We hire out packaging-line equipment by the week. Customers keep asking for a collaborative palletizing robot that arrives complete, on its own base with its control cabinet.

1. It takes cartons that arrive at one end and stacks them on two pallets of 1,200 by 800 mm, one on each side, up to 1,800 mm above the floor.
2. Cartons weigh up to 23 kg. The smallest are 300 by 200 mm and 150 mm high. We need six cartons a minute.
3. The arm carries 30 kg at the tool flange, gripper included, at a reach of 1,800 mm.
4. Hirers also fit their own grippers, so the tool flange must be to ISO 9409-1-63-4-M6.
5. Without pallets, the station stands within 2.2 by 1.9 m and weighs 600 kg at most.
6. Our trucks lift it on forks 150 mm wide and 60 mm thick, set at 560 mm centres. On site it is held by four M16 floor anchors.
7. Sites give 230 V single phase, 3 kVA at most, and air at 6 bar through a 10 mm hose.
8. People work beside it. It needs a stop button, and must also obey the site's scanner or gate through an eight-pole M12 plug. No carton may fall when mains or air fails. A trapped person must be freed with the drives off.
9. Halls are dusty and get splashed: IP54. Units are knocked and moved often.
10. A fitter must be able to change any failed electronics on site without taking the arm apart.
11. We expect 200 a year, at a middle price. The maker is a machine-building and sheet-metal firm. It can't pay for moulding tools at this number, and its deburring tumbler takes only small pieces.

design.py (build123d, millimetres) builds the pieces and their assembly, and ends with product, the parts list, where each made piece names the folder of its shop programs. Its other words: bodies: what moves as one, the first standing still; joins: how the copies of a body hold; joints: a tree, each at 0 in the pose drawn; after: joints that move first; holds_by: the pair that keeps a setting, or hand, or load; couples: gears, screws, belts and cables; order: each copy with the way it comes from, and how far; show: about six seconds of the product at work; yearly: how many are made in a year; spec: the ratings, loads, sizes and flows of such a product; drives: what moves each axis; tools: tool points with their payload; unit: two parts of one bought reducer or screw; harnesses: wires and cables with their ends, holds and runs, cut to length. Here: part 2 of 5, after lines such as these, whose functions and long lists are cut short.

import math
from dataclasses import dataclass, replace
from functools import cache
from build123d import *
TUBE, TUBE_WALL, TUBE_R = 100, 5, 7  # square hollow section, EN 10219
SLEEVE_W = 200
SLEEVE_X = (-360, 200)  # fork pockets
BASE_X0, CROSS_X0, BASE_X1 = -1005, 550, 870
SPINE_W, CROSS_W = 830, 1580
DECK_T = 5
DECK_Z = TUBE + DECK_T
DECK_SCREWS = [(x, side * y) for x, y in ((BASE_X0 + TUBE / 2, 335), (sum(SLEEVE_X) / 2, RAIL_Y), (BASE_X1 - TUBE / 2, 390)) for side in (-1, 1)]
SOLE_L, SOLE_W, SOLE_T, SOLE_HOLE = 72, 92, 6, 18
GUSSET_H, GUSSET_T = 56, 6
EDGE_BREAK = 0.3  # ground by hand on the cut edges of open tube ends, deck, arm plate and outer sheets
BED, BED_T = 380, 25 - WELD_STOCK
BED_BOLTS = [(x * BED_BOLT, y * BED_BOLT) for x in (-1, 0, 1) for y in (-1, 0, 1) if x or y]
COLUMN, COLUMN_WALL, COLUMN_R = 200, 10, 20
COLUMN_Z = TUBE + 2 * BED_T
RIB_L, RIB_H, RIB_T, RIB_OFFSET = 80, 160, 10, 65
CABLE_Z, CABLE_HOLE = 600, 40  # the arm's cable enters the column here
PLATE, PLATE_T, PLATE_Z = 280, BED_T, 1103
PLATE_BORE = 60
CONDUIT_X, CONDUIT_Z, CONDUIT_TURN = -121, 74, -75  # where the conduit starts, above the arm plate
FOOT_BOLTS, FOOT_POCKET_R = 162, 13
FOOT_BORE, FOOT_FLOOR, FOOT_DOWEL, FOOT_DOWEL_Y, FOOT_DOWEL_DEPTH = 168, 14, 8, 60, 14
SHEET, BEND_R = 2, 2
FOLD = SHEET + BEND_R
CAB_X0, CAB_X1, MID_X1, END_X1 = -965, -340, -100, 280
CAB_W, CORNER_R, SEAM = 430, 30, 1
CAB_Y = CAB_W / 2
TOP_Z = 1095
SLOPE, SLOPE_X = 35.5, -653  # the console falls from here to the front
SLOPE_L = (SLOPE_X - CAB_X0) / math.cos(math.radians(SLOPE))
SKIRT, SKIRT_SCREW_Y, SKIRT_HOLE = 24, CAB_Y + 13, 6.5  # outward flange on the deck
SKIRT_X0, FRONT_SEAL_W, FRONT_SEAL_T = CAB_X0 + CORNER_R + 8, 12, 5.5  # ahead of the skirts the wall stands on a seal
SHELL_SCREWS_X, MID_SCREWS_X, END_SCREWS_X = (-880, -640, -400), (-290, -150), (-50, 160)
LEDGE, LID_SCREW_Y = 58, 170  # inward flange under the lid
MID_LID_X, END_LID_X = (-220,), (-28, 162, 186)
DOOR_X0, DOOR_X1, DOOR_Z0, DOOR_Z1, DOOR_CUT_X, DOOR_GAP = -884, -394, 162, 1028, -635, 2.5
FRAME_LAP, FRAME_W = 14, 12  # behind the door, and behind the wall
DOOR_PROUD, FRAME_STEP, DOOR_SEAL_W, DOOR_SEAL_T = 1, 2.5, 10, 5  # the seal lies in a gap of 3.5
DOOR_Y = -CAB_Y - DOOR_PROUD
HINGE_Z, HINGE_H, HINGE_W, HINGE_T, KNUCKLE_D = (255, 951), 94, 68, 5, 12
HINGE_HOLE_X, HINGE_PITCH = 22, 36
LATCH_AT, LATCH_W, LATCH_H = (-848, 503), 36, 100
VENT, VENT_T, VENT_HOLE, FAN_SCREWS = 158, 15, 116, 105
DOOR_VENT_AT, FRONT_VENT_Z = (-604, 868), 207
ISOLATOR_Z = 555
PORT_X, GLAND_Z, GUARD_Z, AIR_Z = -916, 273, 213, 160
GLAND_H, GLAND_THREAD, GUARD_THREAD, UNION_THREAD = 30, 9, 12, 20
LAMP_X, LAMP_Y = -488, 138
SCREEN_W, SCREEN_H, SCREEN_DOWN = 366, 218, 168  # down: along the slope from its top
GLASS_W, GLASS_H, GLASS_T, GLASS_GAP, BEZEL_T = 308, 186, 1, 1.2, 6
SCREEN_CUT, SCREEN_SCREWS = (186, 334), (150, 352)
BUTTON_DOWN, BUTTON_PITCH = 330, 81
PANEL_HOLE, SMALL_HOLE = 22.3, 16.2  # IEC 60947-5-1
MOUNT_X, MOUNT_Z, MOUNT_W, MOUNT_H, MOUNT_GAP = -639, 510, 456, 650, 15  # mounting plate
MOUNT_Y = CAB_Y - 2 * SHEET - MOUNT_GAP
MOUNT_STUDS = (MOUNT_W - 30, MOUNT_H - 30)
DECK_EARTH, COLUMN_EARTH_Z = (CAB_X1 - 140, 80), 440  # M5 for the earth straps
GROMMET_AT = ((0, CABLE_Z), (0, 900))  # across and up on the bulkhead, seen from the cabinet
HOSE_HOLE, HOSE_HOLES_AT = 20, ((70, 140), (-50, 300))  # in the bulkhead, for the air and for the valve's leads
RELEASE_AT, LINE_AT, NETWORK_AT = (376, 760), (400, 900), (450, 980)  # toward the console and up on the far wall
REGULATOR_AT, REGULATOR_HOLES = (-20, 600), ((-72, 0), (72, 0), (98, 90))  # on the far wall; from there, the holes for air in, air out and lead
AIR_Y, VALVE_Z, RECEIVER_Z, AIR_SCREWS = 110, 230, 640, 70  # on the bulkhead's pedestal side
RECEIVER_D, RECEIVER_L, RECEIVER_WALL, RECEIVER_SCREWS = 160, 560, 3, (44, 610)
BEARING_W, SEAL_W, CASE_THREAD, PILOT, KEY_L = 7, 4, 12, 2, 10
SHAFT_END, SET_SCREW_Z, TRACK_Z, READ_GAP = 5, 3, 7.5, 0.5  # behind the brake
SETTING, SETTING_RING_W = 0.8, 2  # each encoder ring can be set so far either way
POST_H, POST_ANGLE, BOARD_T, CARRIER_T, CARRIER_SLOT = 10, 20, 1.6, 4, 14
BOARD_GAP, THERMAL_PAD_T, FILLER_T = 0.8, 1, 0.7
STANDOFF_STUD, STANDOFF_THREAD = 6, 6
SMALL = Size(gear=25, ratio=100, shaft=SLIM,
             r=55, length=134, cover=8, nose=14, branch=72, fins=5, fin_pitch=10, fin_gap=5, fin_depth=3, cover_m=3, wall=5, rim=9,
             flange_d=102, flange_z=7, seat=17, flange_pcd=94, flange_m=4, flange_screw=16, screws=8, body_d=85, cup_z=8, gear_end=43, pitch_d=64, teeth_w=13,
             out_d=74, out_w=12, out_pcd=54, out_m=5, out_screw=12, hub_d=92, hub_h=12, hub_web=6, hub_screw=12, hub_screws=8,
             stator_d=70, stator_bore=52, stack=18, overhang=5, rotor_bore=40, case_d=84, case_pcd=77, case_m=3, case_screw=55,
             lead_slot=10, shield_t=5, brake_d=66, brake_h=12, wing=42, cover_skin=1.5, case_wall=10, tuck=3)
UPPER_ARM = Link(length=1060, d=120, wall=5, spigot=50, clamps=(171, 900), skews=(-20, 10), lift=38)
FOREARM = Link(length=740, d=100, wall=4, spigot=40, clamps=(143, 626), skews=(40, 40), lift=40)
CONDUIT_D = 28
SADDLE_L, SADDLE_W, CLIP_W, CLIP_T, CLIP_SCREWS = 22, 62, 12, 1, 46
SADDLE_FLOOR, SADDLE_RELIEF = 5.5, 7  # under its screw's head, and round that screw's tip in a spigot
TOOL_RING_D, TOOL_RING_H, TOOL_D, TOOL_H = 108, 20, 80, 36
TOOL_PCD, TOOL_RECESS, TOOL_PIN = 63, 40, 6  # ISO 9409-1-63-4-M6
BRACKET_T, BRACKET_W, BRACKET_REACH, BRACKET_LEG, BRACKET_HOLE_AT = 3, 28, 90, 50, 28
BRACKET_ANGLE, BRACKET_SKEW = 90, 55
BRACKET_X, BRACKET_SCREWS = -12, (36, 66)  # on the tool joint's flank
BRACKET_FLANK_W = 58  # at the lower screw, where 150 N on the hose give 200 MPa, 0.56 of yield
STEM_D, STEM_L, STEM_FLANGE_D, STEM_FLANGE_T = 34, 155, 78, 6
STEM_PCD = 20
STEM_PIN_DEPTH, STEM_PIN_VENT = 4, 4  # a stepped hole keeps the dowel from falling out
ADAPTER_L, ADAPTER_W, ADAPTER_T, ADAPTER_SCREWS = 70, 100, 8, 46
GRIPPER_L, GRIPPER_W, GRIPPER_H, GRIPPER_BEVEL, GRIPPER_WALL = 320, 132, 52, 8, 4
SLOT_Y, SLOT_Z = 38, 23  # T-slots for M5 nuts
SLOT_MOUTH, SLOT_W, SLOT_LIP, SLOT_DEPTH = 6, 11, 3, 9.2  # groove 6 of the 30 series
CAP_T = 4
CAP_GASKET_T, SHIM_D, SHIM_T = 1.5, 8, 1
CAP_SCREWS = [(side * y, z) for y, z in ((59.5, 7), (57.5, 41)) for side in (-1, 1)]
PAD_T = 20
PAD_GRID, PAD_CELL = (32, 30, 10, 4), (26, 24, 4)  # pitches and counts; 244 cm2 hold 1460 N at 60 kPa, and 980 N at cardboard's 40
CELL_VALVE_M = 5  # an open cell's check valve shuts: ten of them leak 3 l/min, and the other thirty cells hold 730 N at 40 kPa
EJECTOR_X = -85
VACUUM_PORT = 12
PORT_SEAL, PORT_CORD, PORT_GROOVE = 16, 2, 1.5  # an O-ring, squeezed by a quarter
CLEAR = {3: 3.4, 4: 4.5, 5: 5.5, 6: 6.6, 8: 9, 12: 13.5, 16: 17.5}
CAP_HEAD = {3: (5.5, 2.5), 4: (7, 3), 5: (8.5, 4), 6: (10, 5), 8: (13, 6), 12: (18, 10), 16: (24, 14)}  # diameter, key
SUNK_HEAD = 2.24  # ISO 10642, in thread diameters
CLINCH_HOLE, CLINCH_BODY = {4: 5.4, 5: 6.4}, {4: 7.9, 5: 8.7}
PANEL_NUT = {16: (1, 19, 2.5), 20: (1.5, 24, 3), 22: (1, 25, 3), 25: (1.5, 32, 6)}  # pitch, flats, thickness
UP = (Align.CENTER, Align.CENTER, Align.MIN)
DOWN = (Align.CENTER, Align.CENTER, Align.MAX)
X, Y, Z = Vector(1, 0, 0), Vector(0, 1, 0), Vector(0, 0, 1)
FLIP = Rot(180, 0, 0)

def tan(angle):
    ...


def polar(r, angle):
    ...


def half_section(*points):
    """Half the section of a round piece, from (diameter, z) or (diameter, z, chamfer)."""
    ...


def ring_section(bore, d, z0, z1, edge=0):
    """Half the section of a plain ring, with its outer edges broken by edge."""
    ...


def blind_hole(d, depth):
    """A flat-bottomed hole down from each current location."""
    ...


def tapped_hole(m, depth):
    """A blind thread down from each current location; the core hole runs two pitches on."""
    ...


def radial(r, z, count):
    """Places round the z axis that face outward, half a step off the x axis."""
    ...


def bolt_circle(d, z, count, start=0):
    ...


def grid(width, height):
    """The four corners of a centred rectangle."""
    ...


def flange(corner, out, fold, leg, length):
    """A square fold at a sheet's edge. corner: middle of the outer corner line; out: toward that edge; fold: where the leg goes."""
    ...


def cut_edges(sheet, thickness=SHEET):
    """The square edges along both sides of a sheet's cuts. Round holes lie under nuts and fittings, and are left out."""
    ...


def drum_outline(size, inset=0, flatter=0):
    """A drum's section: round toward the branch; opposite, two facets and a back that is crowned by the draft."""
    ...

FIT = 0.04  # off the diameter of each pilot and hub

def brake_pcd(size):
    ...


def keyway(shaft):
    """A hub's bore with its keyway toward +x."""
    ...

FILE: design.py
def lip_seal(shaft_d, seat_d):
    """Its lip looks toward -z."""
    lip, d = shaft_d - 0.2, seat_d + 0.1
    with BuildPart() as seal:
        revolve(half_section((lip, 1.5), (lip + 2, 0.5), (lip + 3.5, 0.5), (lip + 3.5, 2.8), (d - 3, 2.8), (d - 3, 0), (d, 0), (d, SEAL_W, 0.5), (lip + 1.5, SEAL_W)))
    return seal.part


def make_shaft_seal(shaft):
    return lip_seal(shaft.journal, shaft.seal)


def make_nose_seal(shaft):
    return lip_seal(shaft.nose, shaft.nose_seal)


def make_tube_bearing_outer_ring(shaft):
    bore, track = shaft.tube_bearing - 2.4, shaft.tube_bearing - 1.4
    with BuildPart() as ring:
        revolve(half_section((bore, 0), (shaft.tube_bearing, 0, 0.2), (shaft.tube_bearing, CARRIER_T, 0.2), (bore, CARRIER_T), (bore, 3), (track, 2.5), (track, 1.5), (bore, 1)))
    return ring.part


def make_tube_bearing_inner_ring(shaft):
    """With its balls as one bead"""
    d, track = shaft.tube + 2.4, shaft.tube_bearing - 1.46
    with BuildPart() as ring:
        revolve(half_section((shaft.tube, 0, 0.2), (d, 0), (d, 1), (track - 1, 1), (track, 1.5), (track, 2.5), (track - 1, 3), (d, 3), (d, CARRIER_T), (shaft.tube, CARRIER_T, 0.2)))
    return ring.part


def make_edge_bush(shaft):
    """Lines a mouth of the cable tube, which ends on z = 0."""
    bore, d = shaft.tube_bore - 1, shaft.tube_bore + 0.05
    with BuildPart() as bush:
        revolve(half_section((bore, -5), (d, -5, 0.3), (d, 0), (bore + 4, 0), (bore + 4, 1.2), (bore, 1.2, 1)))
    return bush.part


def make_key(shaft):
    """DIN 6885 A, lying along z on its seat at x = 0."""
    with BuildPart() as key:
        with BuildSketch(Plane.YZ):
            SlotOverall(KEY_L, shaft.key, rotation=90)
        extrude(amount=shaft.key)
    return key.part


def brake_seat(size):
    """Length of the brake's screws, and the height on which their heads bear."""
    length = 12 if size.cover_m == 3 else 20
    return length, size.brake_z + length - size.drum.shield_t - 1


def make_brake_body(size):
    """Coil, springs, armature and counter plate."""
    bore, z0, z1 = size.shaft.nose + 9, size.brake_z, size.brake_end
    with BuildPart() as body:
        revolve(half_section((bore, z0), (size.brake_d - FIT, z0, 0.3), (size.brake_d - FIT, z1, 0.5), (bore, z1), (bore, z0 + 5.2), (size.brake_d - 17, z0 + 5.2),
                             (size.brake_d - 17, z0 + 1.8), (bore, z0 + 1.8)))
        with Locations(*bolt_circle(brake_pcd(size), z1, 4)):
            blind_hole(CLEAR[size.cover_m], size.brake_h)
            blind_hole(CAP_HEAD[size.cover_m][0] + 1, z1 - brake_seat(size)[1])
        with Locations(*bolt_circle(size.shaft.posts, z1, 4, POST_ANGLE)):
            blind_hole(3, STANDOFF_STUD + 1)
    return body.part


def make_brake_disc(size):
    hub, z0, z1 = size.shaft.nose + 7, size.brake_z, size.brake_end
    with BuildPart() as disc:
        revolve(half_section((0, z0 + 0.5), (hub, z0 + 0.5), (hub, z0 + 2), (size.brake_d - 18, z0 + 2), (size.brake_d - 18, z0 + 5), (hub, z0 + 5), (hub, z1), (0, z1)))
        extrude(keyway(size.shaft), z1, mode=Mode.SUBTRACT)
    return disc.part


def make_motor_encoder_ring(shaft):
    """It slides on the rotor shaft's end, clear of the brake's hub, until its set screws are tightened; its track stands round the output's ring."""
    d, top = shaft.nose + 14, POST_H - READ_GAP
    with BuildPart() as ring:
        revolve(half_section((shaft.nose, SETTING, 0.3), (d, SETTING), (d, top), (shaft.nose + 5, top), (shaft.nose + 5, 6), (shaft.nose, 6)))
        with Locations(*radial(d / 2, SET_SCREW_Z, 2)):
            blind_hole(3, 8)
    return ring.part


def make_output_encoder_ring(shaft):
    with BuildPart() as ring:
        revolve(ring_section(shaft.tube, shaft.nose + 3, TRACK_Z, POST_H - READ_GAP))
    return ring.part


def make_encoder_reader(shaft):
    """One board that reads both rings; its lead leaves the block at its rim."""
    r = shaft.posts / 2 + 5
    with BuildPart() as reader:
        with BuildSketch():
            Circle(r)
            Circle(shaft.tube / 2 + 2, mode=Mode.SUBTRACT)
            with PolarLocations(shaft.posts / 2, 4, POST_ANGLE):
                Circle(3.1 / 2, mode=Mode.SUBTRACT)
        extrude(amount=BOARD_T)
        with Locations((0, r - 5)):
            Box(10, 6, 4, align=DOWN)
    return reader.part


def make_standoff(height):
    """M3, male and female, 5.5 across flats, its stud below z = 0."""
    with BuildPart() as post:
        with BuildSketch():
            RegularPolygon(5.5 / 2, 6, major_radius=False)
        extrude(amount=height)
        Cylinder(1.5, STANDOFF_STUD, align=DOWN)
        with Locations((0, 0, height)):
            blind_hole(3, STANDOFF_THREAD)
    return post.part


def make_board_spacer():
    with BuildPart() as spacer:
        revolve(ring_section(3.2, 6, 0, BOARD_GAP))
    return spacer.part


def make_thermal_pad(shaft):
    """Squeezed by a fifth between carrier and board."""
    x0, x1, width = shaft.pad
    with BuildPart() as pad:
        with Locations((x0, 0)):
            Box(x1 - x0, width, THERMAL_PAD_T, align=(Align.MIN, Align.CENTER, Align.MIN))
    return pad.part


def make_gap_filler(size):
    """Between one leg of the board carrier and the housing's rim."""
    with BuildPart() as filler:
        with BuildSketch():
            add(drum_outline(size, size.rim))
            with Locations((size.leg_x, CARRIER_SLOT / 2)):
                Rectangle(size.rim, (size.wing - CARRIER_SLOT) / 2, align=(Align.MAX, Align.MIN), mode=Mode.INTERSECT)
        extrude(amount=span(size.filler_z) / 2, both=True)
    return filler.part


# ================================================================== hose clamps
def hose_saddle(link, skew):
    """Sits askew on a link's tube; the conduit lies half sunk in it, along y through the origin."""
    with BuildPart() as saddle:
        with BuildSketch(Plane.XZ):
            Rectangle(SADDLE_W, link.lift + 6, align=(Align.CENTER, Align.MAX))
            Circle(CONDUIT_D / 2, mode=Mode.SUBTRACT)
        extrude(amount=SADDLE_L / 2, both=True)
        with Locations(Pos(0, 0, -link.lift - link.d / 2) * Rot(0, 0, -skew) * Rot(90, 0, 0)):
            Cylinder(link.d / 2, 2 * SADDLE_W, mode=Mode.SUBTRACT)
        blind_hole(CLEAR[4], 2 * link.lift)
        blind_hole(10, link.lift - SADDLE_FLOOR)
        with GridLocations(CLIP_SCREWS, 0, 2, 1):
            blind_hole(2.8, 12)
    return saddle.part


def make_shoulder_saddle():
    return hose_saddle(UPPER_ARM, UPPER_ARM.skews[0])


def make_elbow_saddle():
    return hose_saddle(UPPER_ARM, UPPER_ARM.skews[1])


def make_forearm_saddle():
    return hose_saddle(FOREARM, FOREARM.skews[0])


def make_hose_clip():
    """Two-hole half clip for a conduit of 28."""
    with BuildPart() as clip:
        with BuildSketch(Plane.XZ):
            Circle(CONDUIT_D / 2 + CLIP_T)
            Rectangle(SADDLE_W - 4, 2 * CLIP_T)
            Circle(CONDUIT_D / 2, mode=Mode.SUBTRACT)
            Rectangle(SADDLE_W, CONDUIT_D, align=(Align.CENTER, Align.MAX), mode=Mode.SUBTRACT)
        extrude(amount=CLIP_W / 2, both=True)
        with GridLocations(CLIP_SCREWS, 0, 2, 1):
            Hole(2)
    return clip.part


FITTING_H, FITTING_BEND, NIPPLE_H = 32, 34, 16


def make_conduit_fitting():
    """Straight fitting for the conduit, M25 x 1.5 below z = 0."""
    with BuildPart() as fitting:
        revolve(half_section((19, -12), (25, -12, 1), (25, 0), (35, 0, 1), (35, FITTING_H, 2), (CONDUIT_D + 0.5, FITTING_H), (CONDUIT_D + 0.5, 6), (19, 6)))
    return fitting.part


def make_elbow_nipple():
    """The conduit elbow's metal foot: M25 x 1.5 below z = 0, hexagon and swivel ring."""
    with BuildPart() as nipple:
        with BuildSketch():
            RegularPolygon(34 / 2, 6, major_radius=False)
        extrude(amount=7)
        revolve(half_section((0, -12), (25, -12, 1), (25, 11), (35, 11, 1), (35, NIPPLE_H, 1), (0, NIPPLE_H)))
        Hole(19 / 2)
    return nipple.part


def make_conduit_elbow():
    """Swivels on its nipple; the conduit leaves along x."""
    rise = CONDUIT_Z - FITTING_BEND
    with BuildPart() as elbow:
        revolve(ring_section(19, CONDUIT_D, NIPPLE_H, rise))
        revolve(elbow.faces().sort_by(Axis.Z)[-1], Axis((FITTING_BEND, 0, rise), Y), 90)
        with Locations(Plane((FITTING_BEND, 0, CONDUIT_Z), z_dir=X)):
            Cylinder(CONDUIT_D / 2 + 2, FITTING_H, align=UP)
            Cylinder(19 / 2, 6, align=UP, mode=Mode.SUBTRACT)
            with Locations((0, 0, 6)):
                Cylinder(CONDUIT_D / 2 + 0.25, FITTING_H, align=UP, mode=Mode.SUBTRACT)
    return elbow.part


# ================================================================== tool
def bracket_leg():
    """The bracket's bent leg: origin in its hole on the outer face, z out of that face."""
    bend = 2 * BRACKET_T
    return Pos(0, BRACKET_REACH, -bend) * Rot(0, 0, BRACKET_SKEW) * Rot(-BRACKET_ANGLE, 0, 0) * Pos(0, BRACKET_HOLE_AT, bend)


def make_hose_bracket():
    """Hangs from the tool joint's flank, so that only the thin lines wind round the stem. Its shelf is level with the tool flange, on z = 0."""
    bend, foot, edge, slant = 2 * BRACKET_T, SMALL.r + 2 * BRACKET_T, BRACKET_REACH, BRACKET_W / 2 * tan(BRACKET_SKEW)
    with BuildPart() as bracket:
        with BuildSketch():
            Polygon((-BRACKET_W / 2, foot), (BRACKET_W / 2, foot), (BRACKET_W / 2, edge + slant), (-BRACKET_W / 2, edge - slant), align=None)
        extrude(amount=-BRACKET_T)
        inner, *_, outer = bracket.faces().sort_by(Axis.Y)
        revolve(inner, Axis((0, foot, BRACKET_T), -X), 90)
        revolve(outer, Axis((0, edge, -bend), (*polar(-1, BRACKET_SKEW), 0)), BRACKET_ANGLE)
        with BuildSketch(Plane.XZ.offset(-SMALL.r)) as flank:
            half = [(BRACKET_W / 2, BRACKET_T), (BRACKET_W / 2, 4 * BRACKET_T), (BRACKET_FLANK_W / 2, TOOL_H + BRACKET_SCREWS[0]), (BRACKET_W / 2, TOOL_H + BRACKET_SCREWS[1] + 9)]
            Polygon(*half, *[(-x, z) for x, z in reversed(half)], align=None)
            fillet(flank.vertices().sort_by(Axis.Y)[-4:], 6)
            with Locations(*[(0, TOOL_H + z) for z in BRACKET_SCREWS]):
                Circle(CLEAR[4] / 2, mode=Mode.SUBTRACT)
        extrude(amount=-BRACKET_T)
        with BuildSketch(Plane(bracket_leg())) as leg:
            with Locations((0, -BRACKET_HOLE_AT)):
                Rectangle(math.hypot(BRACKET_W, 2 * slant), BRACKET_LEG, align=(Align.CENTER, Align.MIN))
            fillet(leg.vertices().group_by(Axis.Y)[-1], 12)
            Circle(25.5 / 2, mode=Mode.SUBTRACT)
        extrude(amount=-BRACKET_T)
    return bracket.part


def make_stem():
    """Its flange's face on z = 0, with the spigot for the ISO 9409 recess."""
    spigot, top = TOOL_RECESS - FIT, 5
    with BuildPart() as stem:
        revolve(half_section((0, top), (spigot, top, 1), (spigot, 0), (STEM_FLANGE_D, 0, 0.5), (STEM_FLANGE_D, -STEM_FLANGE_T, 0.5), (STEM_D, -STEM_FLANGE_T, 2),
                             (STEM_D, -STEM_L, 0.5), (0, -STEM_L)))
        with PolarLocations(TOOL_PCD / 2, 4, 45):
            blind_hole(CLEAR[6], STEM_FLANGE_T)
        with Locations((TOOL_PCD / 2, 0)):
            blind_hole(TOOL_PIN + 0.1, STEM_PIN_DEPTH)
            with Locations((0, 0, -STEM_PIN_DEPTH)):
                CounterSinkHole(STEM_PIN_VENT / 2, (TOOL_PIN + 0.1) / 2, STEM_FLANGE_T - STEM_PIN_DEPTH, counter_sink_angle=118)
        with Locations(Pos(0, 0, -STEM_L) * FLIP), PolarLocations(STEM_PCD / 2, 4, 45):
            tapped_hole(6, 14)
    return stem.part


def make_adapter_plate():
    with BuildPart() as plate:
        with BuildSketch():
            RectangleRounded(ADAPTER_L, ADAPTER_W, 5)
        extrude(amount=ADAPTER_T)
        with GridLocations(ADAPTER_SCREWS, 2 * SLOT_Y, 2, 2):
            Hole(CLEAR[5] / 2)
        with Locations(FLIP), PolarLocations(STEM_PCD / 2, 4, 45):
            CounterSinkHole(CLEAR[6] / 2, SUNK_HEAD * 3, counter_sink_angle=90)
    return plate.part


def gripper_face():
    """The gripper's outline across its length, its underside on 0."""
    with BuildSketch() as outline:
        Rectangle(GRIPPER_W, GRIPPER_H, align=(Align.CENTER, Align.MIN))
        chamfer(outline.vertices().group_by(Axis.Y)[-1], GRIPPER_BEVEL)
    return outline.sketch


def gripper_chamber():
    """The vacuum chamber's section, round the slots and the screw bosses"""
    half = [(52, GRIPPER_WALL), (52, 34), (47, 39), (29, 39), (29, GRIPPER_H - GRIPPER_WALL)]
    with BuildSketch() as chamber:
        Polygon(*half, *[(-y, z) for y, z in reversed(half)], align=None)
    return chamber.sketch


def gripper_section():
    """The extruded section: a chamber with two T-slots above and one in each side."""
    with BuildSketch() as section:
        add(gripper_face())
        add(gripper_chamber(), mode=Mode.SUBTRACT)
        with Locations(*[place for side in (-1, 1) for place in (Pos(side * SLOT_Y, GRIPPER_H), Pos(side * GRIPPER_W / 2, SLOT_Z) * Rot(0, 0, -90 * side))]):
            Rectangle(SLOT_MOUTH, 2 * SLOT_DEPTH, mode=Mode.SUBTRACT)
            with Locations((0, -SLOT_LIP)):
                Rectangle(SLOT_W, SLOT_DEPTH - SLOT_LIP, align=(Align.CENTER, Align.MAX), mode=Mode.SUBTRACT)
    return section.sketch


def make_gripper_body():
    with BuildPart() as body:
        extrude(Plane.YZ * gripper_section(), GRIPPER_L / 2, both=True)
        with GridLocations(*PAD_GRID):
            Hole(CELL_VALVE_M / 2, GRIPPER_WALL)
        with Locations((EJECTOR_X, 0, GRIPPER_H)):
            blind_hole(VACUUM_PORT, GRIPPER_WALL)
        with Locations(*[Pos(side * GRIPPER_L / 2, y, z) * Rot(0, 90 * side, 0) for side in (-1, 1) for y, z in CAP_SCREWS]):
            tapped_hole(4, 9)
    return body.part


def make_gripper_cap():
    with BuildPart() as cap:
        with BuildSketch():
            add(gripper_face())
            with Locations(*CAP_SCREWS):
                Circle(CLEAR[4] / 2, mode=Mode.SUBTRACT)
        extrude(amount=CAP_T)
    return cap.part


def make_gripper_gasket():
    """Closed-cell foam, squeezed by a third: shim rings in its holes stop the cap"""
    with BuildPart() as gasket:
        with BuildSketch():
            add(gripper_face())
            add(gripper_chamber(), mode=Mode.SUBTRACT)
            with Locations(*CAP_SCREWS):
                Circle(SHIM_D / 2, mode=Mode.SUBTRACT)
        extrude(amount=CAP_GASKET_T)
    return gasket.part


def make_shim_ring():
    with BuildPart() as ring:
        revolve(ring_section(4.1, SHIM_D, 0, SHIM_T))
    return ring.part


def make_foam_pad():
    with BuildPart() as pad:
        with BuildSketch():
            RectangleRounded(GRIPPER_L + 2 * CAP_T, GRIPPER_W, 3)
            with GridLocations(*PAD_GRID):
                RectangleRounded(*PAD_CELL, mode=Mode.SUBTRACT)
        extrude(amount=PAD_T)
    return pad.part


def make_cell_valve():
    """The draught of an open cell lifts its ball onto a seat with a bleed of 0.2. Drawn open and without the ball"""
    with BuildPart() as valve:
        with BuildSketch():
            RegularPolygon(4, 6, major_radius=False)
        extrude(amount=-6)
        Cylinder(CELL_VALVE_M / 2, GRIPPER_WALL, align=UP)
        Hole(1.25)
    return valve.part


EJECTOR_AIR, EJECTOR_PLUG, EJECTOR_FOOT = (-12, -22, 37), (12, 20, 37), 4
EJECTOR_SCREWS = [(15, -SLOT_Y), (-15, SLOT_Y)]


def make_ejector():
    """Multi-stage ejector with suction, blow-off and non-return valves, vacuum switch and silencer; it sucks through its underside."""
    with BuildPart() as ejector:
        with BuildSketch():
            RectangleRounded(44, 2 * SLOT_Y + 16, 4)
        extrude(amount=EJECTOR_FOOT)
        with BuildSketch():
            RectangleRounded(44, 64, 4)
        extrude(amount=27)
        for x, y, z in (EJECTOR_AIR, EJECTOR_PLUG):  # swivel elbows for air and cable, facing +y
            with Locations((x, y - 10, 20)):
                Cylinder(7, z - 13, align=UP)
            with Locations(Pos(x, y + 4, z) * Rot(90, 0, 0)):
                Cylinder(6.5, 14, align=UP)
        with Locations(Pos(-22, 0, 15) * Rot(0, -90, 0)):
            Cylinder(11, 36, align=UP)
        Cylinder(VACUUM_PORT / 2, 20, align=UP, mode=Mode.SUBTRACT)
        revolve(ring_section(PORT_SEAL, PORT_SEAL + 2.8 * PORT_CORD, 0, PORT_GROOVE), mode=Mode.SUBTRACT)
        with Locations(*EJECTOR_SCREWS):
            Hole(CLEAR[5] / 2)
    return ejector.part


def make_port_seal():
    with BuildPart() as ring:
        Torus((PORT_SEAL + PORT_CORD) / 2, PORT_CORD / 2)
    return ring.part


def make_slot_nut():
    """For groove 6, with its rib and its sprung ball; z = 0 bears under the lips."""
    with BuildPart() as nut:
        with BuildSketch(Plane.YZ.offset(-6)):
            half = [(3.5, -5), (5.3, -3.2), (5.3, 0), (2.95, 0), (2.95, 0.9)]
            Polygon(*half, *[(-y, z) for y, z in reversed(half)], align=None)
        extrude(amount=17)
        with Locations((9, 0, -4.7)):
            Sphere(1.5)
        Hole(2.5)
    return nut.part


# ================================================================== base and column
def box_section(width, height, wall, radius):
    with BuildSketch() as section:
        RectangleRounded(width, height, radius)
        RectangleRounded(width - 2 * wall, height - 2 * wall, radius - wall, mode=Mode.SUBTRACT)
    return section.sketch


def base_tube(length, width=TUBE, mitres=(), screws=(), vent=True):
    """Along x, centred, length on its axis. mitres: the ends (-1, 1) that are cut at 45 degrees, the long side toward +y."""
    with BuildPart() as tube:
        extrude(Plane.YZ * box_section(width, TUBE, TUBE_WALL, TUBE_R), length / 2 + TUBE, both=True)
        for end in (-1, 1):
            split(bisect_by=Plane((end * length / 2, 0, 0), z_dir=(-end, end in mitres, 0)))
        if not vent:  # its ends stay open, and a hand meets them
            chamfer(tube.faces().filter_by(Axis.X).edges(), EDGE_BREAK)
        if screws:
            with Locations(*[(x, 0, TUBE / 2) for x in screws]):
                blind_hole(5, TUBE_WALL)
        if vent:  # lets the air out in welding
            with Locations((0, 0, TUBE_WALL - TUBE / 2)):
                blind_hole(8, TUBE_WALL)
    return tube.part


FRONT_RAIL = (BASE_X0 + TUBE / 2, SLEEVE_X[0] - SLEEVE_W / 2)
MIDDLE_RAIL = (SLEEVE_X[0] + SLEEVE_W / 2, SLEEVE_X[1] - SLEEVE_W / 2)
REAR_RAIL = (SLEEVE_X[1] + SLEEVE_W / 2, CROSS_X0)
CROSS_END = (CROSS_X0 + TUBE / 2, BASE_X1 - TUBE)
CROSS_STUB = (CROSS_X0 + TUBE, BASE_X1 - TUBE)


def span(ends):
    return ends[1] - ends[0]


def make_end_tube():
    return base_tube(SPINE_W - TUBE, mitres=(-1, 1), screws=[y for x, y in DECK_SCREWS[:2]])


def make_front_rail():
    return base_tube(span(FRONT_RAIL), mitres=(-1,))


def make_middle_rail():
    return base_tube(span(MIDDLE_RAIL), screws=[0])


def make_rear_rail():
    return base_tube(span(REAR_RAIL))


def make_fork_sleeve():
    """With room for the tips of the skirts' screws"""
    over = sorted({middle - x for middle in SLEEVE_X for x in SHELL_SCREWS_X + MID_SCREWS_X + END_SCREWS_X if abs(middle - x) < SLEEVE_W / 2})
    with BuildPart() as sleeve:
        add(base_tube(SPINE_W, SLEEVE_W, vent=False))
        with Locations(*[(along, across, TUBE / 2) for across, along in skirt_screws(over)]):
            blind_hole(8, TUBE_WALL)
    return sleeve.part


def make_inner_crossbar():
    return base_tube(CROSS_W - TUBE, mitres=(-1, 1))


def make_outer_crossbar():
    return base_tube(CROSS_W, screws=[y for x, y in DECK_SCREWS[-2:]], vent=False)


def make_crossbar_end():
    return base_tube(span(CROSS_END), mitres=(-1,))


def make_crossbar_stub():
    return base_tube(span(CROSS_STUB))


def make_anchor_sole():
    with BuildPart() as sole:
        Box(SOLE_L, SOLE_W, SOLE_T, align=(Align.MIN, Align.CENTER, Align.MIN))
        with Locations((SOLE_L / 2 + 4, 0)):
            Hole(SOLE_HOLE / 2)
    return sole.part


def gusset(length, height, thickness, land):
    with BuildPart() as plate:
        with BuildSketch():
            Polygon((0, 0), (length, 0), (length, land), (land, height), (0, height), align=None)
        extrude(amount=thickness / 2, both=True)
    return plate.part


def make_anchor_gusset():
    return gusset(SOLE_L, GUSSET_H, GUSSET_T, 3)


def make_column_rib():
    return gusset(RIB_L, RIB_H, RIB_T, 12)

def make_deck(deburred=True):
    with BuildPart() as deck:
        with BuildSketch():
            half = [(BASE_X1, CROSS_W / 2), (CROSS_X0, CROSS_W / 2), (CROSS_X0, SPINE_W / 2), (BASE_X0, SPINE_W / 2)]
            Polygon(*half, *[(x, -y) for x, y in reversed(half)], align=None)
            RectangleRounded(BED + 20, BED + 20, 10, mode=Mode.SUBTRACT)  # round the bed plate
        extrude(amount=-DECK_T)
        with Locations(*DECK_SCREWS):
            CounterSinkHole(CLEAR[5] / 2, SUNK_HEAD * 2.5, counter_sink_angle=90)
        with Locations(*skirt_screws(SHELL_SCREWS_X + MID_SCREWS_X + END_SCREWS_X), DECK_EARTH):
            Hole(2.5)
        if deburred:
            chamfer(cut_edges(deck, DECK_T), EDGE_BREAK)
    return deck.part


def column_plate(hole):
    with BuildPart() as plate:
        with BuildSketch():
            RectangleRounded(BED, BED, 10)
        extrude(amount=BED_T)
        with Locations(*BED_BOLTS):
            Hole(hole / 2)
    return plate.part


def make_bed_plate():
    return column_plate(16)


def make_column_foot():
    return column_plate(CLEAR[16])


def make_column():
    with BuildPart() as column:
        extrude(box_section(COLUMN, COLUMN, COLUMN_WALL, COLUMN_R), PLATE_Z - PLATE_T - COLUMN_Z)
        with Locations(Pos(-COLUMN / 2, 0, CABLE_Z - COLUMN_Z) * Rot(0, -90, 0)):
            blind_hole(CABLE_HOLE, COLUMN_WALL)
        with Locations(Pos(-COLUMN / 2, 0, COLUMN_EARTH_Z - COLUMN_Z) * Rot(0, -90, 0)):
            blind_hole(5, COLUMN_WALL)
    return column.part


def make_arm_plate(deburred=True):
    with BuildPart() as plate:
        with BuildSketch():
            RectangleRounded(PLATE, PLATE, 8)
        extrude(amount=-PLATE_T)
        Hole(PLATE_BORE / 2)
        with GridLocations(FOOT_BOLTS, FOOT_BOLTS, 2, 2):
            Hole(6)
        with GridLocations(0, 2 * FOOT_DOWEL_Y, 1, 2):
            blind_hole(FOOT_DOWEL, FOOT_DOWEL_DEPTH)
        with Locations((CONDUIT_X, 0)):
            Hole(25 / 2)
        if deburred:
            chamfer(cut_edges(plate, PLATE_T), EDGE_BREAK)
    return plate.part


# ================================================================== cabinet and pedestal: sheet metal
WELD_GAP = 0.2
CONSOLE = Plane((SLOPE_X, 0, TOP_Z), x_dir=(-1, 0, -tan(SLOPE)), z_dir=(-tan(SLOPE), 0, 1))  # x runs down the slope
FRONT = Plane((CAB_X0, 0, 0), x_dir=-Y, z_dir=-X)
SIDE = Plane((0, -CAB_Y, 0), x_dir=X, z_dir=-Y)
FAR = Plane((0, CAB_Y, 0), x_dir=-X, z_dir=Y)
DOOR = Plane((0, DOOR_Y, 0), x_dir=X, z_dir=-Y)
BULKHEAD = Plane((CAB_X1 - SHEET, 0, 0), x_dir=-Y, z_dir=-X)
PEDESTAL = Plane((CAB_X1, 0, 0), x_dir=Y, z_dir=X)  # the bulkhead's other side
MOUNT = Plane((MOUNT_X, MOUNT_Y, MOUNT_Z), x_dir=X, z_dir=-Y)
BUTTONS = [(BUTTON_DOWN, (k - 2) * BUTTON_PITCH) for k in range(5)]


def skirt_screws(xs):
    return [(x, side * SKIRT_SCREW_Y) for x in xs for side in (-1, 1)]


def hinge_screws(side):
    """side: 1 in the cabinet, -1 in the door."""
    return [(DOOR_X1 + side * HINGE_HOLE_X, z + k * HINGE_PITCH) for z in HINGE_Z for k in (-1, 0, 1)]


def door_outline(grow=0):
    """The middle of the gap round the door, or a line that much outside it."""
    cut_z = DOOR_Z1 - (DOOR_CUT_X - DOOR_X0) * tan(SLOPE)
    with BuildSketch() as outline:
        Polygon((DOOR_X0, DOOR_Z0), (DOOR_X1, DOOR_Z0), (DOOR_X1, DOOR_Z1), (DOOR_CUT_X, DOOR_Z1), (DOOR_X0, cut_z), align=None)
        offset(amount=grow, kind=Kind.INTERSECTION)
        fillet(outline.vertices(), 2)
    return outline.sketch


def vent_cutout():
    with BuildSketch() as cutout:
        Circle(VENT_HOLE / 2)
        with GridLocations(FAN_SCREWS, FAN_SCREWS, 2, 2):
            Circle(CLEAR[4] / 2)
    return cutout.sketch


def u_line(x_open, x_shut):
    """A wall in plan: two sides and an end, with round corners."""
    with BuildLine() as wall:
        FilletPolyline((x_open, -CAB_Y), (x_shut, -CAB_Y), (x_shut, CAB_Y), (x_open, CAB_Y), radius=CORNER_R)
    return wall.line


def u_wall(x_open, x_shut, top, roof=None):
    """A sheet rolled round both corners; its upper edge stays square to it, also under a slanted roof."""
    inside = Vector((x_open + x_shut) / 2, 0, 0)
    with BuildPart() as wall:
        for edge in u_line(x_open, x_shut).edges():
            face = Face.extrude(Pos(0, 0, DECK_Z + FOLD) * edge, Z * (top - DECK_Z - FOLD))
            face = face.split(roof, Keep.BOTTOM) if roof else face
            thicken(face, math.copysign(SHEET, face.normal_at().dot(inside - face.center())))
    return wall.part


def wall_edges(wall, skirt_x):
    """A wall's cut edges, but for the ends of the flanges that start beside its round corners."""
    return cut_edges(wall).filter_by(lambda edge: abs(edge.center().X - skirt_x) > 1e-3)


def make_cabinet_shell(deburred=True):
    with BuildPart() as shell:
        add(u_wall(CAB_X1, CAB_X0, TOP_Z - SHEET - WELD_GAP, CONSOLE.offset(-SHEET - WELD_GAP)))
        for side in (-1, 1):
            add(flange(((SKIRT_X0 + CAB_X1) / 2, side * (CAB_Y - SHEET), DECK_Z), -Z, Y * side, SKIRT, CAB_X1 - SKIRT_X0))
        with Locations((0, 0, DECK_Z + SHEET)), Locations(*skirt_screws(SHELL_SCREWS_X)):
            blind_hole(SKIRT_HOLE, SHEET)
        with BuildSketch(SIDE):
            add(door_outline(DOOR_GAP / 2))
            with Locations(*hinge_screws(1)):
                Circle(CLINCH_HOLE[5] / 2)
            with Locations((PORT_X, GLAND_Z)):
                Circle(25.2 / 2)
            with Locations((PORT_X, AIR_Z)):
                Circle(20.5 / 2)
            with Locations((PORT_X, GUARD_Z)):
                Circle(SMALL_HOLE / 2)
        extrude(amount=-SHEET, mode=Mode.SUBTRACT)
        with BuildSketch(FRONT):
            with Locations((0, FRONT_VENT_Z)):
                add(vent_cutout())
            with Locations((0, ISOLATOR_Z)):
                Circle(PANEL_HOLE / 2)
        extrude(amount=-SHEET, mode=Mode.SUBTRACT)
        with BuildSketch(FAR):
            with Locations(RELEASE_AT, NETWORK_AT):
                Circle(PANEL_HOLE / 2)
            with Locations(LINE_AT):
                Circle(SMALL_HOLE / 2)
        extrude(amount=-SHEET, mode=Mode.SUBTRACT)
        if deburred:
            chamfer(wall_edges(shell, SKIRT_X0), EDGE_BREAK)
    return shell.part


def make_front_seal():
    """Closed-cell foam on the deck; the front wall and its corners squeeze it by a quarter."""
    with BuildPart() as seal:
        with BuildSketch():
            with Locations((CAB_X0 + CAB_Y, 0)):
                for grow, mode in ((2 * SHEET, Mode.ADD), (2 * (SHEET - FRONT_SEAL_W), Mode.SUBTRACT)):
                    RectangleRounded(CAB_W + grow, CAB_W + grow, CORNER_R + grow / 2, mode=mode)
            with Locations((SKIRT_X0, 0)):
                Rectangle(CAB_W, 2 * CAB_W, align=(Align.MIN, Align.CENTER), mode=Mode.SUBTRACT)
        extrude(amount=FRONT_SEAL_T)
    return seal.part


def make_cabinet_roof(deburred=True):
    setback = FOLD * tan(SLOPE / 2)
    with BuildPart() as roof:
        with BuildSketch(Plane.XY.offset(TOP_Z)):
            with Locations((CAB_X1, 0)):
                Rectangle(CAB_X1 - SLOPE_X - setback, CAB_W, align=(Align.MAX, Align.CENTER))
            with Locations((LAMP_X, LAMP_Y), (LAMP_X, -LAMP_Y)):
                Circle(PANEL_HOLE / 2, mode=Mode.SUBTRACT)
        extrude(amount=-SHEET)
        revolve(roof.faces().sort_by(Axis.X)[0], Axis((SLOPE_X + setback, 0, TOP_Z - FOLD), -Y), SLOPE)
        with BuildSketch(CONSOLE) as console:
            with Locations((setback, 0)):
                Rectangle(SLOPE_L - setback, CAB_W, align=(Align.MIN, Align.CENTER))
            fillet(console.vertices().group_by(Axis.X)[-1], CORNER_R)
            with Locations((SCREEN_DOWN, 0)):
                RectangleRounded(*SCREEN_CUT, 2, mode=Mode.SUBTRACT)
                with GridLocations(*SCREEN_SCREWS, 2, 2):
                    Circle(CLEAR[4] / 2, mode=Mode.SUBTRACT)
            with Locations(*BUTTONS[:2]):
                Circle(PANEL_HOLE / 2, mode=Mode.SUBTRACT)
            with Locations(*BUTTONS[2:]):
                Circle(SMALL_HOLE / 2, mode=Mode.SUBTRACT)
        extrude(amount=-SHEET)
        if deburred:
            chamfer(cut_edges(roof), EDGE_BREAK)
    return roof.part


def make_bulkhead():
    """The cabinet's rear wall"""
    with BuildPart() as wall:
        with BuildSketch():
            with Locations((0, DECK_Z)):
                Rectangle(CAB_W - 2 * SHEET, TOP_Z - SHEET - DECK_Z, align=(Align.CENTER, Align.MIN))
            with Locations(*GROMMET_AT):
                Circle(CABLE_HOLE / 2, mode=Mode.SUBTRACT)
            with Locations(*HOSE_HOLES_AT):
                Circle(HOSE_HOLE / 2, mode=Mode.SUBTRACT)
            with Locations((-AIR_Y, VALVE_Z)), GridLocations(AIR_SCREWS, 0, 2, 1):
                Circle(CLINCH_HOLE[4] / 2, mode=Mode.SUBTRACT)
            with Locations((-AIR_Y, RECEIVER_Z)), GridLocations(*RECEIVER_SCREWS, 2, 2):
                Circle(CLINCH_HOLE[5] / 2, mode=Mode.SUBTRACT)
        extrude(amount=-SHEET)
    return wall.part


def door_ring(outside, inside, thickness):
    with BuildPart() as ring:
        with BuildSketch():
            add(door_outline(outside))
            add(door_outline(inside), mode=Mode.SUBTRACT)
        extrude(amount=thickness)
    return ring.part


def make_frame_spacer():
    """Sets the frame back behind the door's opening"""
    return door_ring(FRAME_W, DOOR_GAP / 2, -FRAME_STEP)


def make_door_frame():
    """Carries the seal and takes the latch's cam"""
    return door_ring(FRAME_W - 3, -FRAME_LAP, -SHEET)


def make_door_seal():
    """Soft closed-cell foam, squeezed by 30 %; it asks about 150 N of the latch"""
    return door_ring(1 + DOOR_SEAL_W - FRAME_LAP, 1 - FRAME_LAP, DOOR_SEAL_T)


LATCH_CUT, CAM_Y, CAM_RAMP = (24, 66), 18, 2.2


def make_door(deburred=True):
    with BuildPart() as door:
        with BuildSketch():
            add(door_outline(-DOOR_GAP / 2))
            with Locations(DOOR_VENT_AT):
                add(vent_cutout(), mode=Mode.SUBTRACT)
            with Locations(*hinge_screws(-1)):
                Circle(CLINCH_HOLE[5] / 2, mode=Mode.SUBTRACT)
            with Locations(LATCH_AT):
                RectangleRounded(*LATCH_CUT, 4, mode=Mode.SUBTRACT)
        extrude(amount=-SHEET)
        if deburred:
            chamfer(cut_edges(door), EDGE_BREAK)
    return door.part


STIFFENER_L, STIFFENER_W, STIFFENER_H = 660, 40, 16
STIFFENERS_AT = ((-785, 540), (-470, 600))


def make_door_stiffener():
    with BuildPart() as channel:
        Box(STIFFENER_W - 2 * FOLD, STIFFENER_L, SHEET, align=UP)
        for side in (-1, 1):
            add(flange((side * STIFFENER_W / 2, 0, 0), X * side, Z, STIFFENER_H, STIFFENER_L))
    return channel.part


def make_middle_panel(deburred=True):
    """Its outer face on y = 0, looking toward -y."""
    width, top, middle = MID_X1 - CAB_X1 - 2 * SEAM, TOP_Z - SHEET, (CAB_X1 + MID_X1) / 2
    flat_w, flat_h = width - 2 * FOLD, top - DECK_Z - 2 * FOLD
    with BuildPart() as panel:
        with Locations((0, SHEET / 2, DECK_Z + FOLD)):
            Box(flat_w, SHEET, flat_h, align=UP)
        add(flange((0, 0, top), Z, Y, LEDGE, flat_w - 4))
        add(flange((0, SHEET, DECK_Z), -Z, -Y, SKIRT, flat_w - 4))
        for side in (-1, 1):
            add(flange((side * width / 2, 0, (top + DECK_Z) / 2), X * side, Y, 16, flat_h - 4))
        with Locations(*[(x - middle, CAB_Y - SKIRT_SCREW_Y, DECK_Z + SHEET) for x in MID_SCREWS_X]):
            blind_hole(SKIRT_HOLE, SHEET)
        with Locations((0, CAB_Y - LID_SCREW_Y, top)):
            blind_hole(CLINCH_HOLE[5], SHEET)
        if deburred:
            chamfer(cut_edges(panel), EDGE_BREAK)
    return panel.part


def lid_screws(xs):
    return [(x, side * LID_SCREW_Y) for x in xs for side in (-1, 1)]


def make_end_cover(deburred=True):
    top, x1 = TOP_Z - SHEET, END_X1 - CORNER_R - 8
    with BuildPart() as cover:
        add(u_wall(MID_X1, END_X1, top))
        with Locations((x1 + SHEET, 0, top)):  # room for the ledges' bends, with a relief
            Box(END_X1 - MID_X1, CAB_W, FOLD, align=(Align.MAX, Align.CENTER, Align.MAX), mode=Mode.SUBTRACT)
        for side in (-1, 1):
            add(flange(((MID_X1 + x1) / 2, side * CAB_Y, top), Z, Y * -side, LEDGE, x1 - MID_X1))
            add(flange(((MID_X1 + x1) / 2, side * (CAB_Y - SHEET), DECK_Z), -Z, Y * side, SKIRT, x1 - MID_X1))
        with Locations((0, 0, DECK_Z + SHEET)), Locations(*skirt_screws(END_SCREWS_X)):
            blind_hole(SKIRT_HOLE, SHEET)
        with Locations((0, 0, top)), Locations(*lid_screws(END_LID_X)):
            blind_hole(CLINCH_HOLE[5], SHEET)
        with BuildSketch(FAR), Locations(REGULATOR_AT):
            with GridLocations(AIR_SCREWS, 0, 2, 1):
                Circle(CLINCH_HOLE[4] / 2)
            with Locations(*REGULATOR_HOLES):
                Circle(HOSE_HOLE / 2)
        extrude(amount=-SHEET, mode=Mode.SUBTRACT)
        if deburred:
            chamfer(wall_edges(cover, x1), EDGE_BREAK)
    return cover.part


def make_pedestal_lid(deburred=True):
    with BuildPart() as lid:
        with BuildSketch() as outline:
            with Locations((END_X1, 0)):
                Rectangle(END_X1 - CAB_X1 - SEAM, CAB_W, align=(Align.MAX, Align.CENTER))
            fillet(outline.vertices().group_by(Axis.X)[-1], CORNER_R)
            RectangleRounded(PLATE + 3, PLATE + 3, 9, mode=Mode.SUBTRACT)
            with Locations(*lid_screws(MID_LID_X + END_LID_X)):
                Circle(3, mode=Mode.SUBTRACT)
        extrude(amount=-SHEET)
        if deburred:
            chamfer(cut_edges(lid), EDGE_BREAK)
    return lid.part


# on the mounting plate, from its middle
RAIL_L, RAIL_H, RAIL_ROWS = 430, 7.5, (250, 40)
DUCT_L, DUCT_W, DUCT_H, DUCT_ROWS, DUCT_PITCH = 420, 40, 60, (145, -65), 20
RAIL_SCREWS = (-190, 0, 190)
SUPPLY_AT, SUPPLY = (-66, -229), (278, 178, 64)
SHUNT_AT, SHUNT = (153, -215), (100, 150, 60)


def ear_screws(width, height):
    return grid(width + 16, height - 60)


def mount_screws():
    rows = [(x, y) for y in RAIL_ROWS + DUCT_ROWS for x in RAIL_SCREWS]
    return rows + [(at[0] + x, at[1] + y) for at, unit in ((SUPPLY_AT, SUPPLY), (SHUNT_AT, SHUNT)) for x, y in ear_screws(*unit[:2])]


def make_mounting_plate():
    with BuildPart() as plate:
        with BuildSketch():
            RectangleRounded(MOUNT_W, MOUNT_H, 5)
            with GridLocations(*MOUNT_STUDS, 2, 2):
                Circle(3.5, mode=Mode.SUBTRACT)
            with Locations(*mount_screws()):
                Circle(CLINCH_HOLE[4] / 2, mode=Mode.SUBTRACT)
        extrude(amount=-SHEET)
    return plate.part


# ================================================================== cabinet: bought pieces that show
def hinge_leaf(side, back):
    """A leaf about its pin, the z axis; it bears on y = back. The cabinet's leaf has the outer knuckles and the pin."""
    with BuildPart() as leaf:
        with Locations((side * HINGE_W / 4, back)):
            Box(HINGE_W / 2, back - 8 + HINGE_T, HINGE_H, align=(Align.CENTER, Align.MAX, Align.CENTER))
        fillet(leaf.edges().filter_by(Axis.Y).group_by(Axis.X)[-1 if side > 0 else 0], 4)
        with Locations((0, back)):
            Box(6, 2 * back, HINGE_H, mode=Mode.SUBTRACT)
        Cylinder(KNUCKLE_D / 2, HINGE_H)
        with Locations(*([(0, 0, 0)] if side > 0 else [(0, 0, HINGE_H / 2), (0, 0, -HINGE_H / 2)])):
            Cylinder(KNUCKLE_D / 2 + 0.3, HINGE_H / 2 + 0.1, mode=Mode.SUBTRACT)
        if side > 0:
            Cylinder(3, HINGE_H)
        else:
            Cylinder(3.05, HINGE_H, mode=Mode.SUBTRACT)
        with Locations(Pos(side * HINGE_HOLE_X, 8 - HINGE_T, 0) * Rot(90, 0, 0)), GridLocations(0, HINGE_PITCH, 1, 3):
            CounterSinkHole(CLEAR[5] / 2, SUNK_HEAD * 2.5, counter_sink_angle=90)
    return leaf.part


def make_hinge_fixed_leaf():
    return hinge_leaf(1, 8)


def make_hinge_door_leaf():
    return hinge_leaf(-1, 8 - DOOR_PROUD)


def make_latch():
    """Flush latch: escutcheon with its lift handle and lock button."""
    with BuildPart() as latch:
        with BuildSketch():
            SlotOverall(LATCH_H, LATCH_W, rotation=90)
        extrude(amount=7)
        chamfer(latch.edges().group_by(Axis.Z)[-1], 2)
        with BuildSketch(Plane.XY.offset(7)):
            SlotOverall(LATCH_H - 12, LATCH_W - 12, rotation=90)
            SlotOverall(LATCH_H - 14, LATCH_W - 14, rotation=90, mode=Mode.SUBTRACT)
        extrude(amount=-1, mode=Mode.SUBTRACT)
        with Locations((0, -CAM_Y)):
            Cylinder(12.5, 8, align=UP)
            Cylinder(6, 9.5, align=UP)
        with Locations((0, -CAM_Y, 9.5)):  # keyhole
            Box(1.6, 8, 6, mode=Mode.SUBTRACT)
        with BuildSketch():
            RectangleRounded(LATCH_CUT[0] - 0.6, LATCH_CUT[1] - 0.6, 4)
        extrude(amount=-16)
        with BuildSketch(Plane.YZ):  # barbs behind the door
            Polygon(*[(side * (LATCH_CUT[1] / 2 + out), z) for side, out, z in ((-1, 0.6, -SHEET), (-1, -0.3, -7), (1, -0.3, -7), (1, 0.6, -SHEET))], align=None)
        extrude(amount=6, both=True)
        with Locations((0, CAM_Y, -4)):  # the cam's spindle turns in here
            blind_hole(8.1, 12)
            blind_hole(12.2, 3.1)
    return latch.part


def make_latch_cam():
    """About its spindle; the cranked tongue lies behind the door frame, and its ramps draw the door onto the seal"""
    reach, grip = LATCH_AT[0] - DOOR_X0 - 4, DOOR_PROUD + FRAME_STEP + 2 * SHEET
    with BuildPart() as cam:
        with BuildSketch(Plane.XZ):
            Polygon((9, -16.1), (-18, -16.1), (-21, -grip), (-reach, -grip), (-reach, -grip - 3), (-23.5, -grip - 3), (-20.5, -19.1), (9, -19.1), align=None)
        extrude(amount=8, both=True)
        with BuildSketch(Plane.YZ.offset(-reach)):
            Polygon((1.5, -grip), (8, -grip - CAM_RAMP), (8, -grip), align=None)
            mirror(about=Plane.YZ)
        extrude(amount=reach - 18, mode=Mode.SUBTRACT)
        with Locations((0, 0, -4.05)):
            Cylinder(4, 14, align=DOWN)
            Cylinder(6, 3, align=DOWN)
    return cam.part


LOUVRES, LOUVRE_PITCH, MAT, MAT_T = 11, 12.8, 118, 5
VENT_THREAD = 11


def make_vent_grille():
    with BuildPart() as grille:
        with BuildSketch():
            RectangleRounded(VENT, VENT, 4)
        extrude(amount=VENT_T)
        with BuildSketch(Plane.YZ):  # louvres that shed water
            with Locations((3, VENT_T)), GridLocations(LOUVRE_PITCH, 0, LOUVRES, 1):
                Polygon((-4.5, 0), (0, MAT_T - VENT_T), (7, MAT_T - VENT_T), (4, 0), align=None)
        extrude(amount=VENT / 2 - 3, both=True, mode=Mode.SUBTRACT)
        Cylinder(MAT / 2 + 0.5, MAT_T, align=UP, mode=Mode.SUBTRACT)
        with GridLocations(FAN_SCREWS, FAN_SCREWS, 2, 2):
            Cylinder(4.5, VENT_THREAD + 1, align=UP)
            Cylinder(2, VENT_THREAD, align=UP, mode=Mode.SUBTRACT)
    return grille.part


def make_filter_mat():
    with BuildPart() as mat:
        Cylinder(MAT / 2, MAT_T, align=UP)
    return mat.part


def make_touchscreen():
    with BuildPart() as screen:
        with BuildSketch():
            RectangleRounded(SCREEN_H, SCREEN_W, 3)
        extrude(amount=BEZEL_T)
        chamfer(screen.edges().group_by(Axis.Z)[-1], 1.5)
        with Locations((0, 0, BEZEL_T)):
            Box(GLASS_H + 2 * GLASS_GAP, GLASS_W + 2 * GLASS_GAP, 2 * GLASS_T, align=DOWN, mode=Mode.SUBTRACT)
        Box(SCREEN_CUT[0] - 2, SCREEN_CUT[1] - 2, 40, align=DOWN)
        with GridLocations(*SCREEN_SCREWS, 2, 2):
            Cylinder(2, 5, align=UP, mode=Mode.SUBTRACT)
    return screen.part


def make_screen_glass():
    with BuildPart() as glass:
        with Locations((0, 0, BEZEL_T - GLASS_T)):
            Box(GLASS_H, GLASS_W, GLASS_T, align=DOWN)
    return glass.part


BARREL_L = 34  # behind the panel


def make_emergency_stop():
    with BuildPart() as button:
        revolve(half_section((0, -BARREL_L), (22, -BARREL_L), (22, 0), (29, 0), (29, 10, 1), (20, 10), (20, 17), (40, 22), (40, 32, 3), (0, 34)))
    return button.part


def make_stop_button():
    with BuildPart() as button:
        revolve(half_section((0, -BARREL_L), (22, -BARREL_L), (22, 0), (31, 0), (31, 11, 1), (0, 11)))
    return button.part


def make_stop_button_cap():
    with BuildPart() as cap:
        revolve(half_section((0, 11), (24, 11), (24, 15, 1), (0, 15)))
    return cap.part


def make_push_button():
    with BuildPart() as button:
        revolve(half_section((0, -BARREL_L), (16, -BARREL_L), (16, 0), (21, 0), (21, 5, 1), (15, 5), (15, 7, 0.5), (0, 7)))
    return button.part


def make_dome_lamp():
    with BuildPart() as lamp:
        with Locations((0, 0, 4)):
            Sphere(33, arc_size1=0, align=UP)
        Cylinder(33.5, 4, align=UP)
        Cylinder(11, BARREL_L, align=DOWN)
    return lamp.part


def make_isolator_plate():
    with BuildPart() as plate:
        with BuildSketch():
            RectangleRounded(72, 72, 7)
        extrude(amount=9)
        Cylinder(34, 17, align=UP)
        Cylinder(11, 14, align=DOWN)
    return plate.part


def make_isolator_knob():
    """It turns a quarter to work the switch; drawn fixed"""
    with BuildPart() as knob:
        revolve(half_section((0, 17), (64, 17), (64, 23, 2), (0, 23)))
        with BuildSketch(Plane.XY.offset(23)):
            SlotOverall(60, 15)
        extrude(amount=15)
        fillet(knob.edges().group_by(Axis.Z)[-1], 3)
    return knob.part


def port(thread, flats, nose_d, length, bore, throat, depth=UNION_THREAD):
    """A hexagon fitting in a panel's hole, its thread below z = 0."""
    with BuildPart() as fitting:
        with BuildSketch():
            RegularPolygon(flats / 2, 6, major_radius=False)
        extrude(amount=6)
        revolve(half_section((0, -depth), (thread, -depth, 0.5), (thread, 0), (nose_d, 0), (nose_d, length, 2), (0, length)))
        Hole(throat / 2)
        with Locations((0, 0, length)):
            blind_hole(bore, 14)
    return fitting.part


def make_mains_gland():
    return port(25, 30, 29, GLAND_H, 10.5, 10.5, GLAND_THREAD)


def make_air_inlet():
    return port(20, 27, 22, 10, 10.2, 5.5)


def make_inlet_release_ring():
    with BuildPart() as ring:
        revolve(ring_section(10.2, 18, 10, 14, 0.5))
    return ring.part


def make_m12_socket():
    """IEC 61076-2-101, A-coded, eight poles."""
    return port(16, 20, 17, 12, 12, 8.2, GUARD_THREAD)


def make_m12_insert():
    with BuildPart() as insert:
        revolve(half_section((0, -GUARD_THREAD), (8.2, -GUARD_THREAD), (8.2, 11, 0.5), (0, 11)))
        with Locations(*m12_pins(11)):
            blind_hole(0.9, 7)
    return insert.part


def m12_pins(z):
    return bolt_circle(5.5, z, 7) + [Pos(0, 0, z)]


def make_network_socket():
    """A jack in each end, IEC 60603-7"""
    with BuildPart() as coupler:
        revolve(half_section((0, -BARREL_L), (22, -BARREL_L), (22, 0), (29, 0), (29, 8, 1), (0, 8)))
        with Locations(Pos(0, 0, 8), Pos(0, 0, -BARREL_L) * FLIP):
            Box(11.9, 6.9, 15, align=DOWN, mode=Mode.SUBTRACT)
            Box(6.2, 6.5, 15, align=(Align.CENTER, Align.MAX, Align.MAX), mode=Mode.SUBTRACT)
    return coupler.part


def make_release_selector():
    """Its key chooses the brake that the third white button opens. Drawn without the key"""
    with BuildPart() as switch:
        revolve(half_section((0, -BARREL_L), (22, -BARREL_L), (22, 0), (30, 0), (30, 11, 1), (20, 11), (20, 22, 1), (0, 22)))
        with Locations((0, 0, 22)):
            Box(2, 8, 16, align=DOWN, mode=Mode.SUBTRACT)
    return switch.part


# ================================================================== cabinet: bought pieces inside
def make_panel_nut(m):
    _, flats, thickness = PANEL_NUT[m]
    with BuildPart() as nut:
        with BuildSketch():
            RegularPolygon(flats / 2, 6, major_radius=False)
            Circle(m / 2, mode=Mode.SUBTRACT)
        extrude(amount=-thickness)
    return nut.part


def make_isolator_switch():
    with BuildPart() as switch:
        Box(52, 64, 62, align=DOWN)
        chamfer(switch.edges().filter_by(Axis.X).group_by(Axis.Z)[0], 10)
        blind_hole(22, 14)
    return switch.part


FAN, FAN_T = 120, 38


def make_fan():
    """Frame and impeller as one"""
    with BuildPart() as fan:
        with BuildSketch():
            RectangleRounded(FAN, FAN, 6)
            Circle(VENT_HOLE / 2 - 1, mode=Mode.SUBTRACT)
            Circle(24)
            with GridLocations(FAN_SCREWS, FAN_SCREWS, 2, 2):
                Circle(CLEAR[4] / 2, mode=Mode.SUBTRACT)
        extrude(amount=-FAN_T)
        with PolarLocations(40, 4):  # struts
            Box(37, 5, 3, align=DOWN)
        with Locations((0, 0, -FAN_T / 2 - 1)), PolarLocations(37, 7):
            Box(34, 28, 1.5, rotation=(45, 0, 0))
    return fan.part


def make_weld_bush():
    with BuildPart() as bush:
        Cylinder(10, MOUNT_GAP, align=DOWN)
        blind_hole(6, MOUNT_GAP - 2)
    return bush.part


def make_earth_stud():
    with BuildPart() as stud:
        revolve(half_section((0, 0), (12, 0), (12, 3), (6, 3), (6, 16, 0.5), (0, 16)))
    return stud.part


def make_grommet(wall, hole=CABLE_HOLE):
    with BuildPart() as grommet:
        lip, lip_t, bore = hole + 5, 1.5, hole - 8
        revolve(half_section((bore, lip_t, 1), (lip, lip_t, 1), (lip, 0), (hole, 0), (hole, -wall), (lip, -wall), (lip, -wall - lip_t, 1), (bore, -wall - lip_t, 1)))
    return grommet.part


def make_wall_grommet():
    return make_grommet(SHEET)


def make_column_grommet():
    return make_grommet(COLUMN_WALL)


def make_hose_grommet():
    return make_grommet(SHEET, HOSE_HOLE)


def make_tie_mount():
    with BuildPart() as mount:
        Box(25, 25, 1.5, align=UP)
        Box(12, 6, 6, align=UP)
        with Locations((0, 0, 1.5)):
            Box(6, 6, 2.5, align=UP, mode=Mode.SUBTRACT)
    return mount.part


def make_din_rail():
    """EN 60715, 35 x 7.5."""
    with BuildPart() as rail:
        with BuildSketch(Plane.YZ):
            half = [(13.5, 0), (13.5, RAIL_H - 1), (17.5, RAIL_H - 1), (17.5, RAIL_H), (12.5, RAIL_H), (12.5, 1)]
            Polygon(*half, *[(-y, z) for y, z in reversed(half)], align=None)
        extrude(amount=RAIL_L / 2, both=True)
        with Locations(*[(x, 0) for x in RAIL_SCREWS]):
            Hole(CLEAR[4] / 2)
    return rail.part


def make_wiring_duct():
    """Without its lid"""
    with BuildPart() as duct:
        Box(DUCT_L, DUCT_W, DUCT_H, align=UP)
        with Locations((0, 0, 2)):
            Box(DUCT_L, DUCT_W - 3, DUCT_H, align=UP, mode=Mode.SUBTRACT)
        with Locations((0, 0, 10)), GridLocations(DUCT_PITCH, 0, DUCT_L // DUCT_PITCH, 1):
            Box(12, DUCT_W, DUCT_H, align=UP, mode=Mode.SUBTRACT)
        with Locations(*[(x, 0) for x in RAIL_SCREWS]):
            Hole(CLEAR[4] / 2)
    return duct.part


DEVICE_H, TERMINAL_Z = 90, 22
RAIL_UNITS = {  # width, depth, terminals in a row
    "Motion controller": (120, 80, 8),
    "IO module": (78, 70, 12),
    "Line module": (36, 70, 8),
    "Safety relay": (68, 110, 12),
    "Control terminals": (62, 42, 12),
    "Earth terminals": (36, 42, 6),
    "Circuit breaker": (36, 66, 2),
    "Mains filter": (54, 75, 8),
    "Contactor": (45, 86, 6),  # three poles and the mirror contact run straight through; the coil has the last two above
    "Control supply": (54, 100, 3),
    "Battery unit": (68, 107, 4),  # above: out, then in
}


def rail_device(name):
    """A unit that clips on the rail, whose face is z = 0, with a row of terminal screws on each shoulder."""
    width, depth, poles = RAIL_UNITS[name]
    with BuildPart() as device:
        with BuildSketch(Plane.YZ):
            half = [(17.5, 0), (17.5, -1), (16.9, -1), (16.9, -2), (18.5, -5), (DEVICE_H / 2, -5), (DEVICE_H / 2, 36), (26, 36), (26, depth)]
            Polygon(*half, *[(-y, z) for y, z in reversed(half)], align=None)
        extrude(amount=width / 2, both=True)
        with Locations((0, 0, 36)), GridLocations(width / poles, DEVICE_H - 18, poles, 2):
            blind_hole(3.5, 5)
    return device.part


def make_motion_controller():
    return rail_device("Motion controller")


def make_io_module():
    return rail_device("IO module")


def make_line_module():
    return rail_device("Line module")


def make_safety_relay():
    return rail_device("Safety relay")


def make_control_terminals():
    return rail_device("Control terminals")


def make_earth_terminals():
    return rail_device("Earth terminals")


def make_circuit_breaker():
    with BuildPart() as breaker:
        add(rail_device("Circuit breaker"))
        with Locations((0, 6, 66)):
            Box(30, 8, 9, align=UP)
    return breaker.part


def make_mains_filter():
    return rail_device("Mains filter")


def make_contactor():
    return rail_device("Contactor")


def make_control_supply():
    return rail_device("Control supply")


def make_battery_unit():
    return rail_device("Battery unit")


def eared_unit(width, height, depth):
    """A finned case with two ears of 2 for four screws."""
    with BuildPart() as unit:
        Box(width + 28, height - 40, 2, align=UP)
        Box(width, height, depth, align=UP)
        with Locations((0, 0, depth)), GridLocations(12, 0, width // 12 - 1, 1):
            Box(6, height - 30, 8, align=DOWN, mode=Mode.SUBTRACT)
        with Locations(*ear_screws(width, height)):
            Hole(CLEAR[4] / 2)
    return unit.part
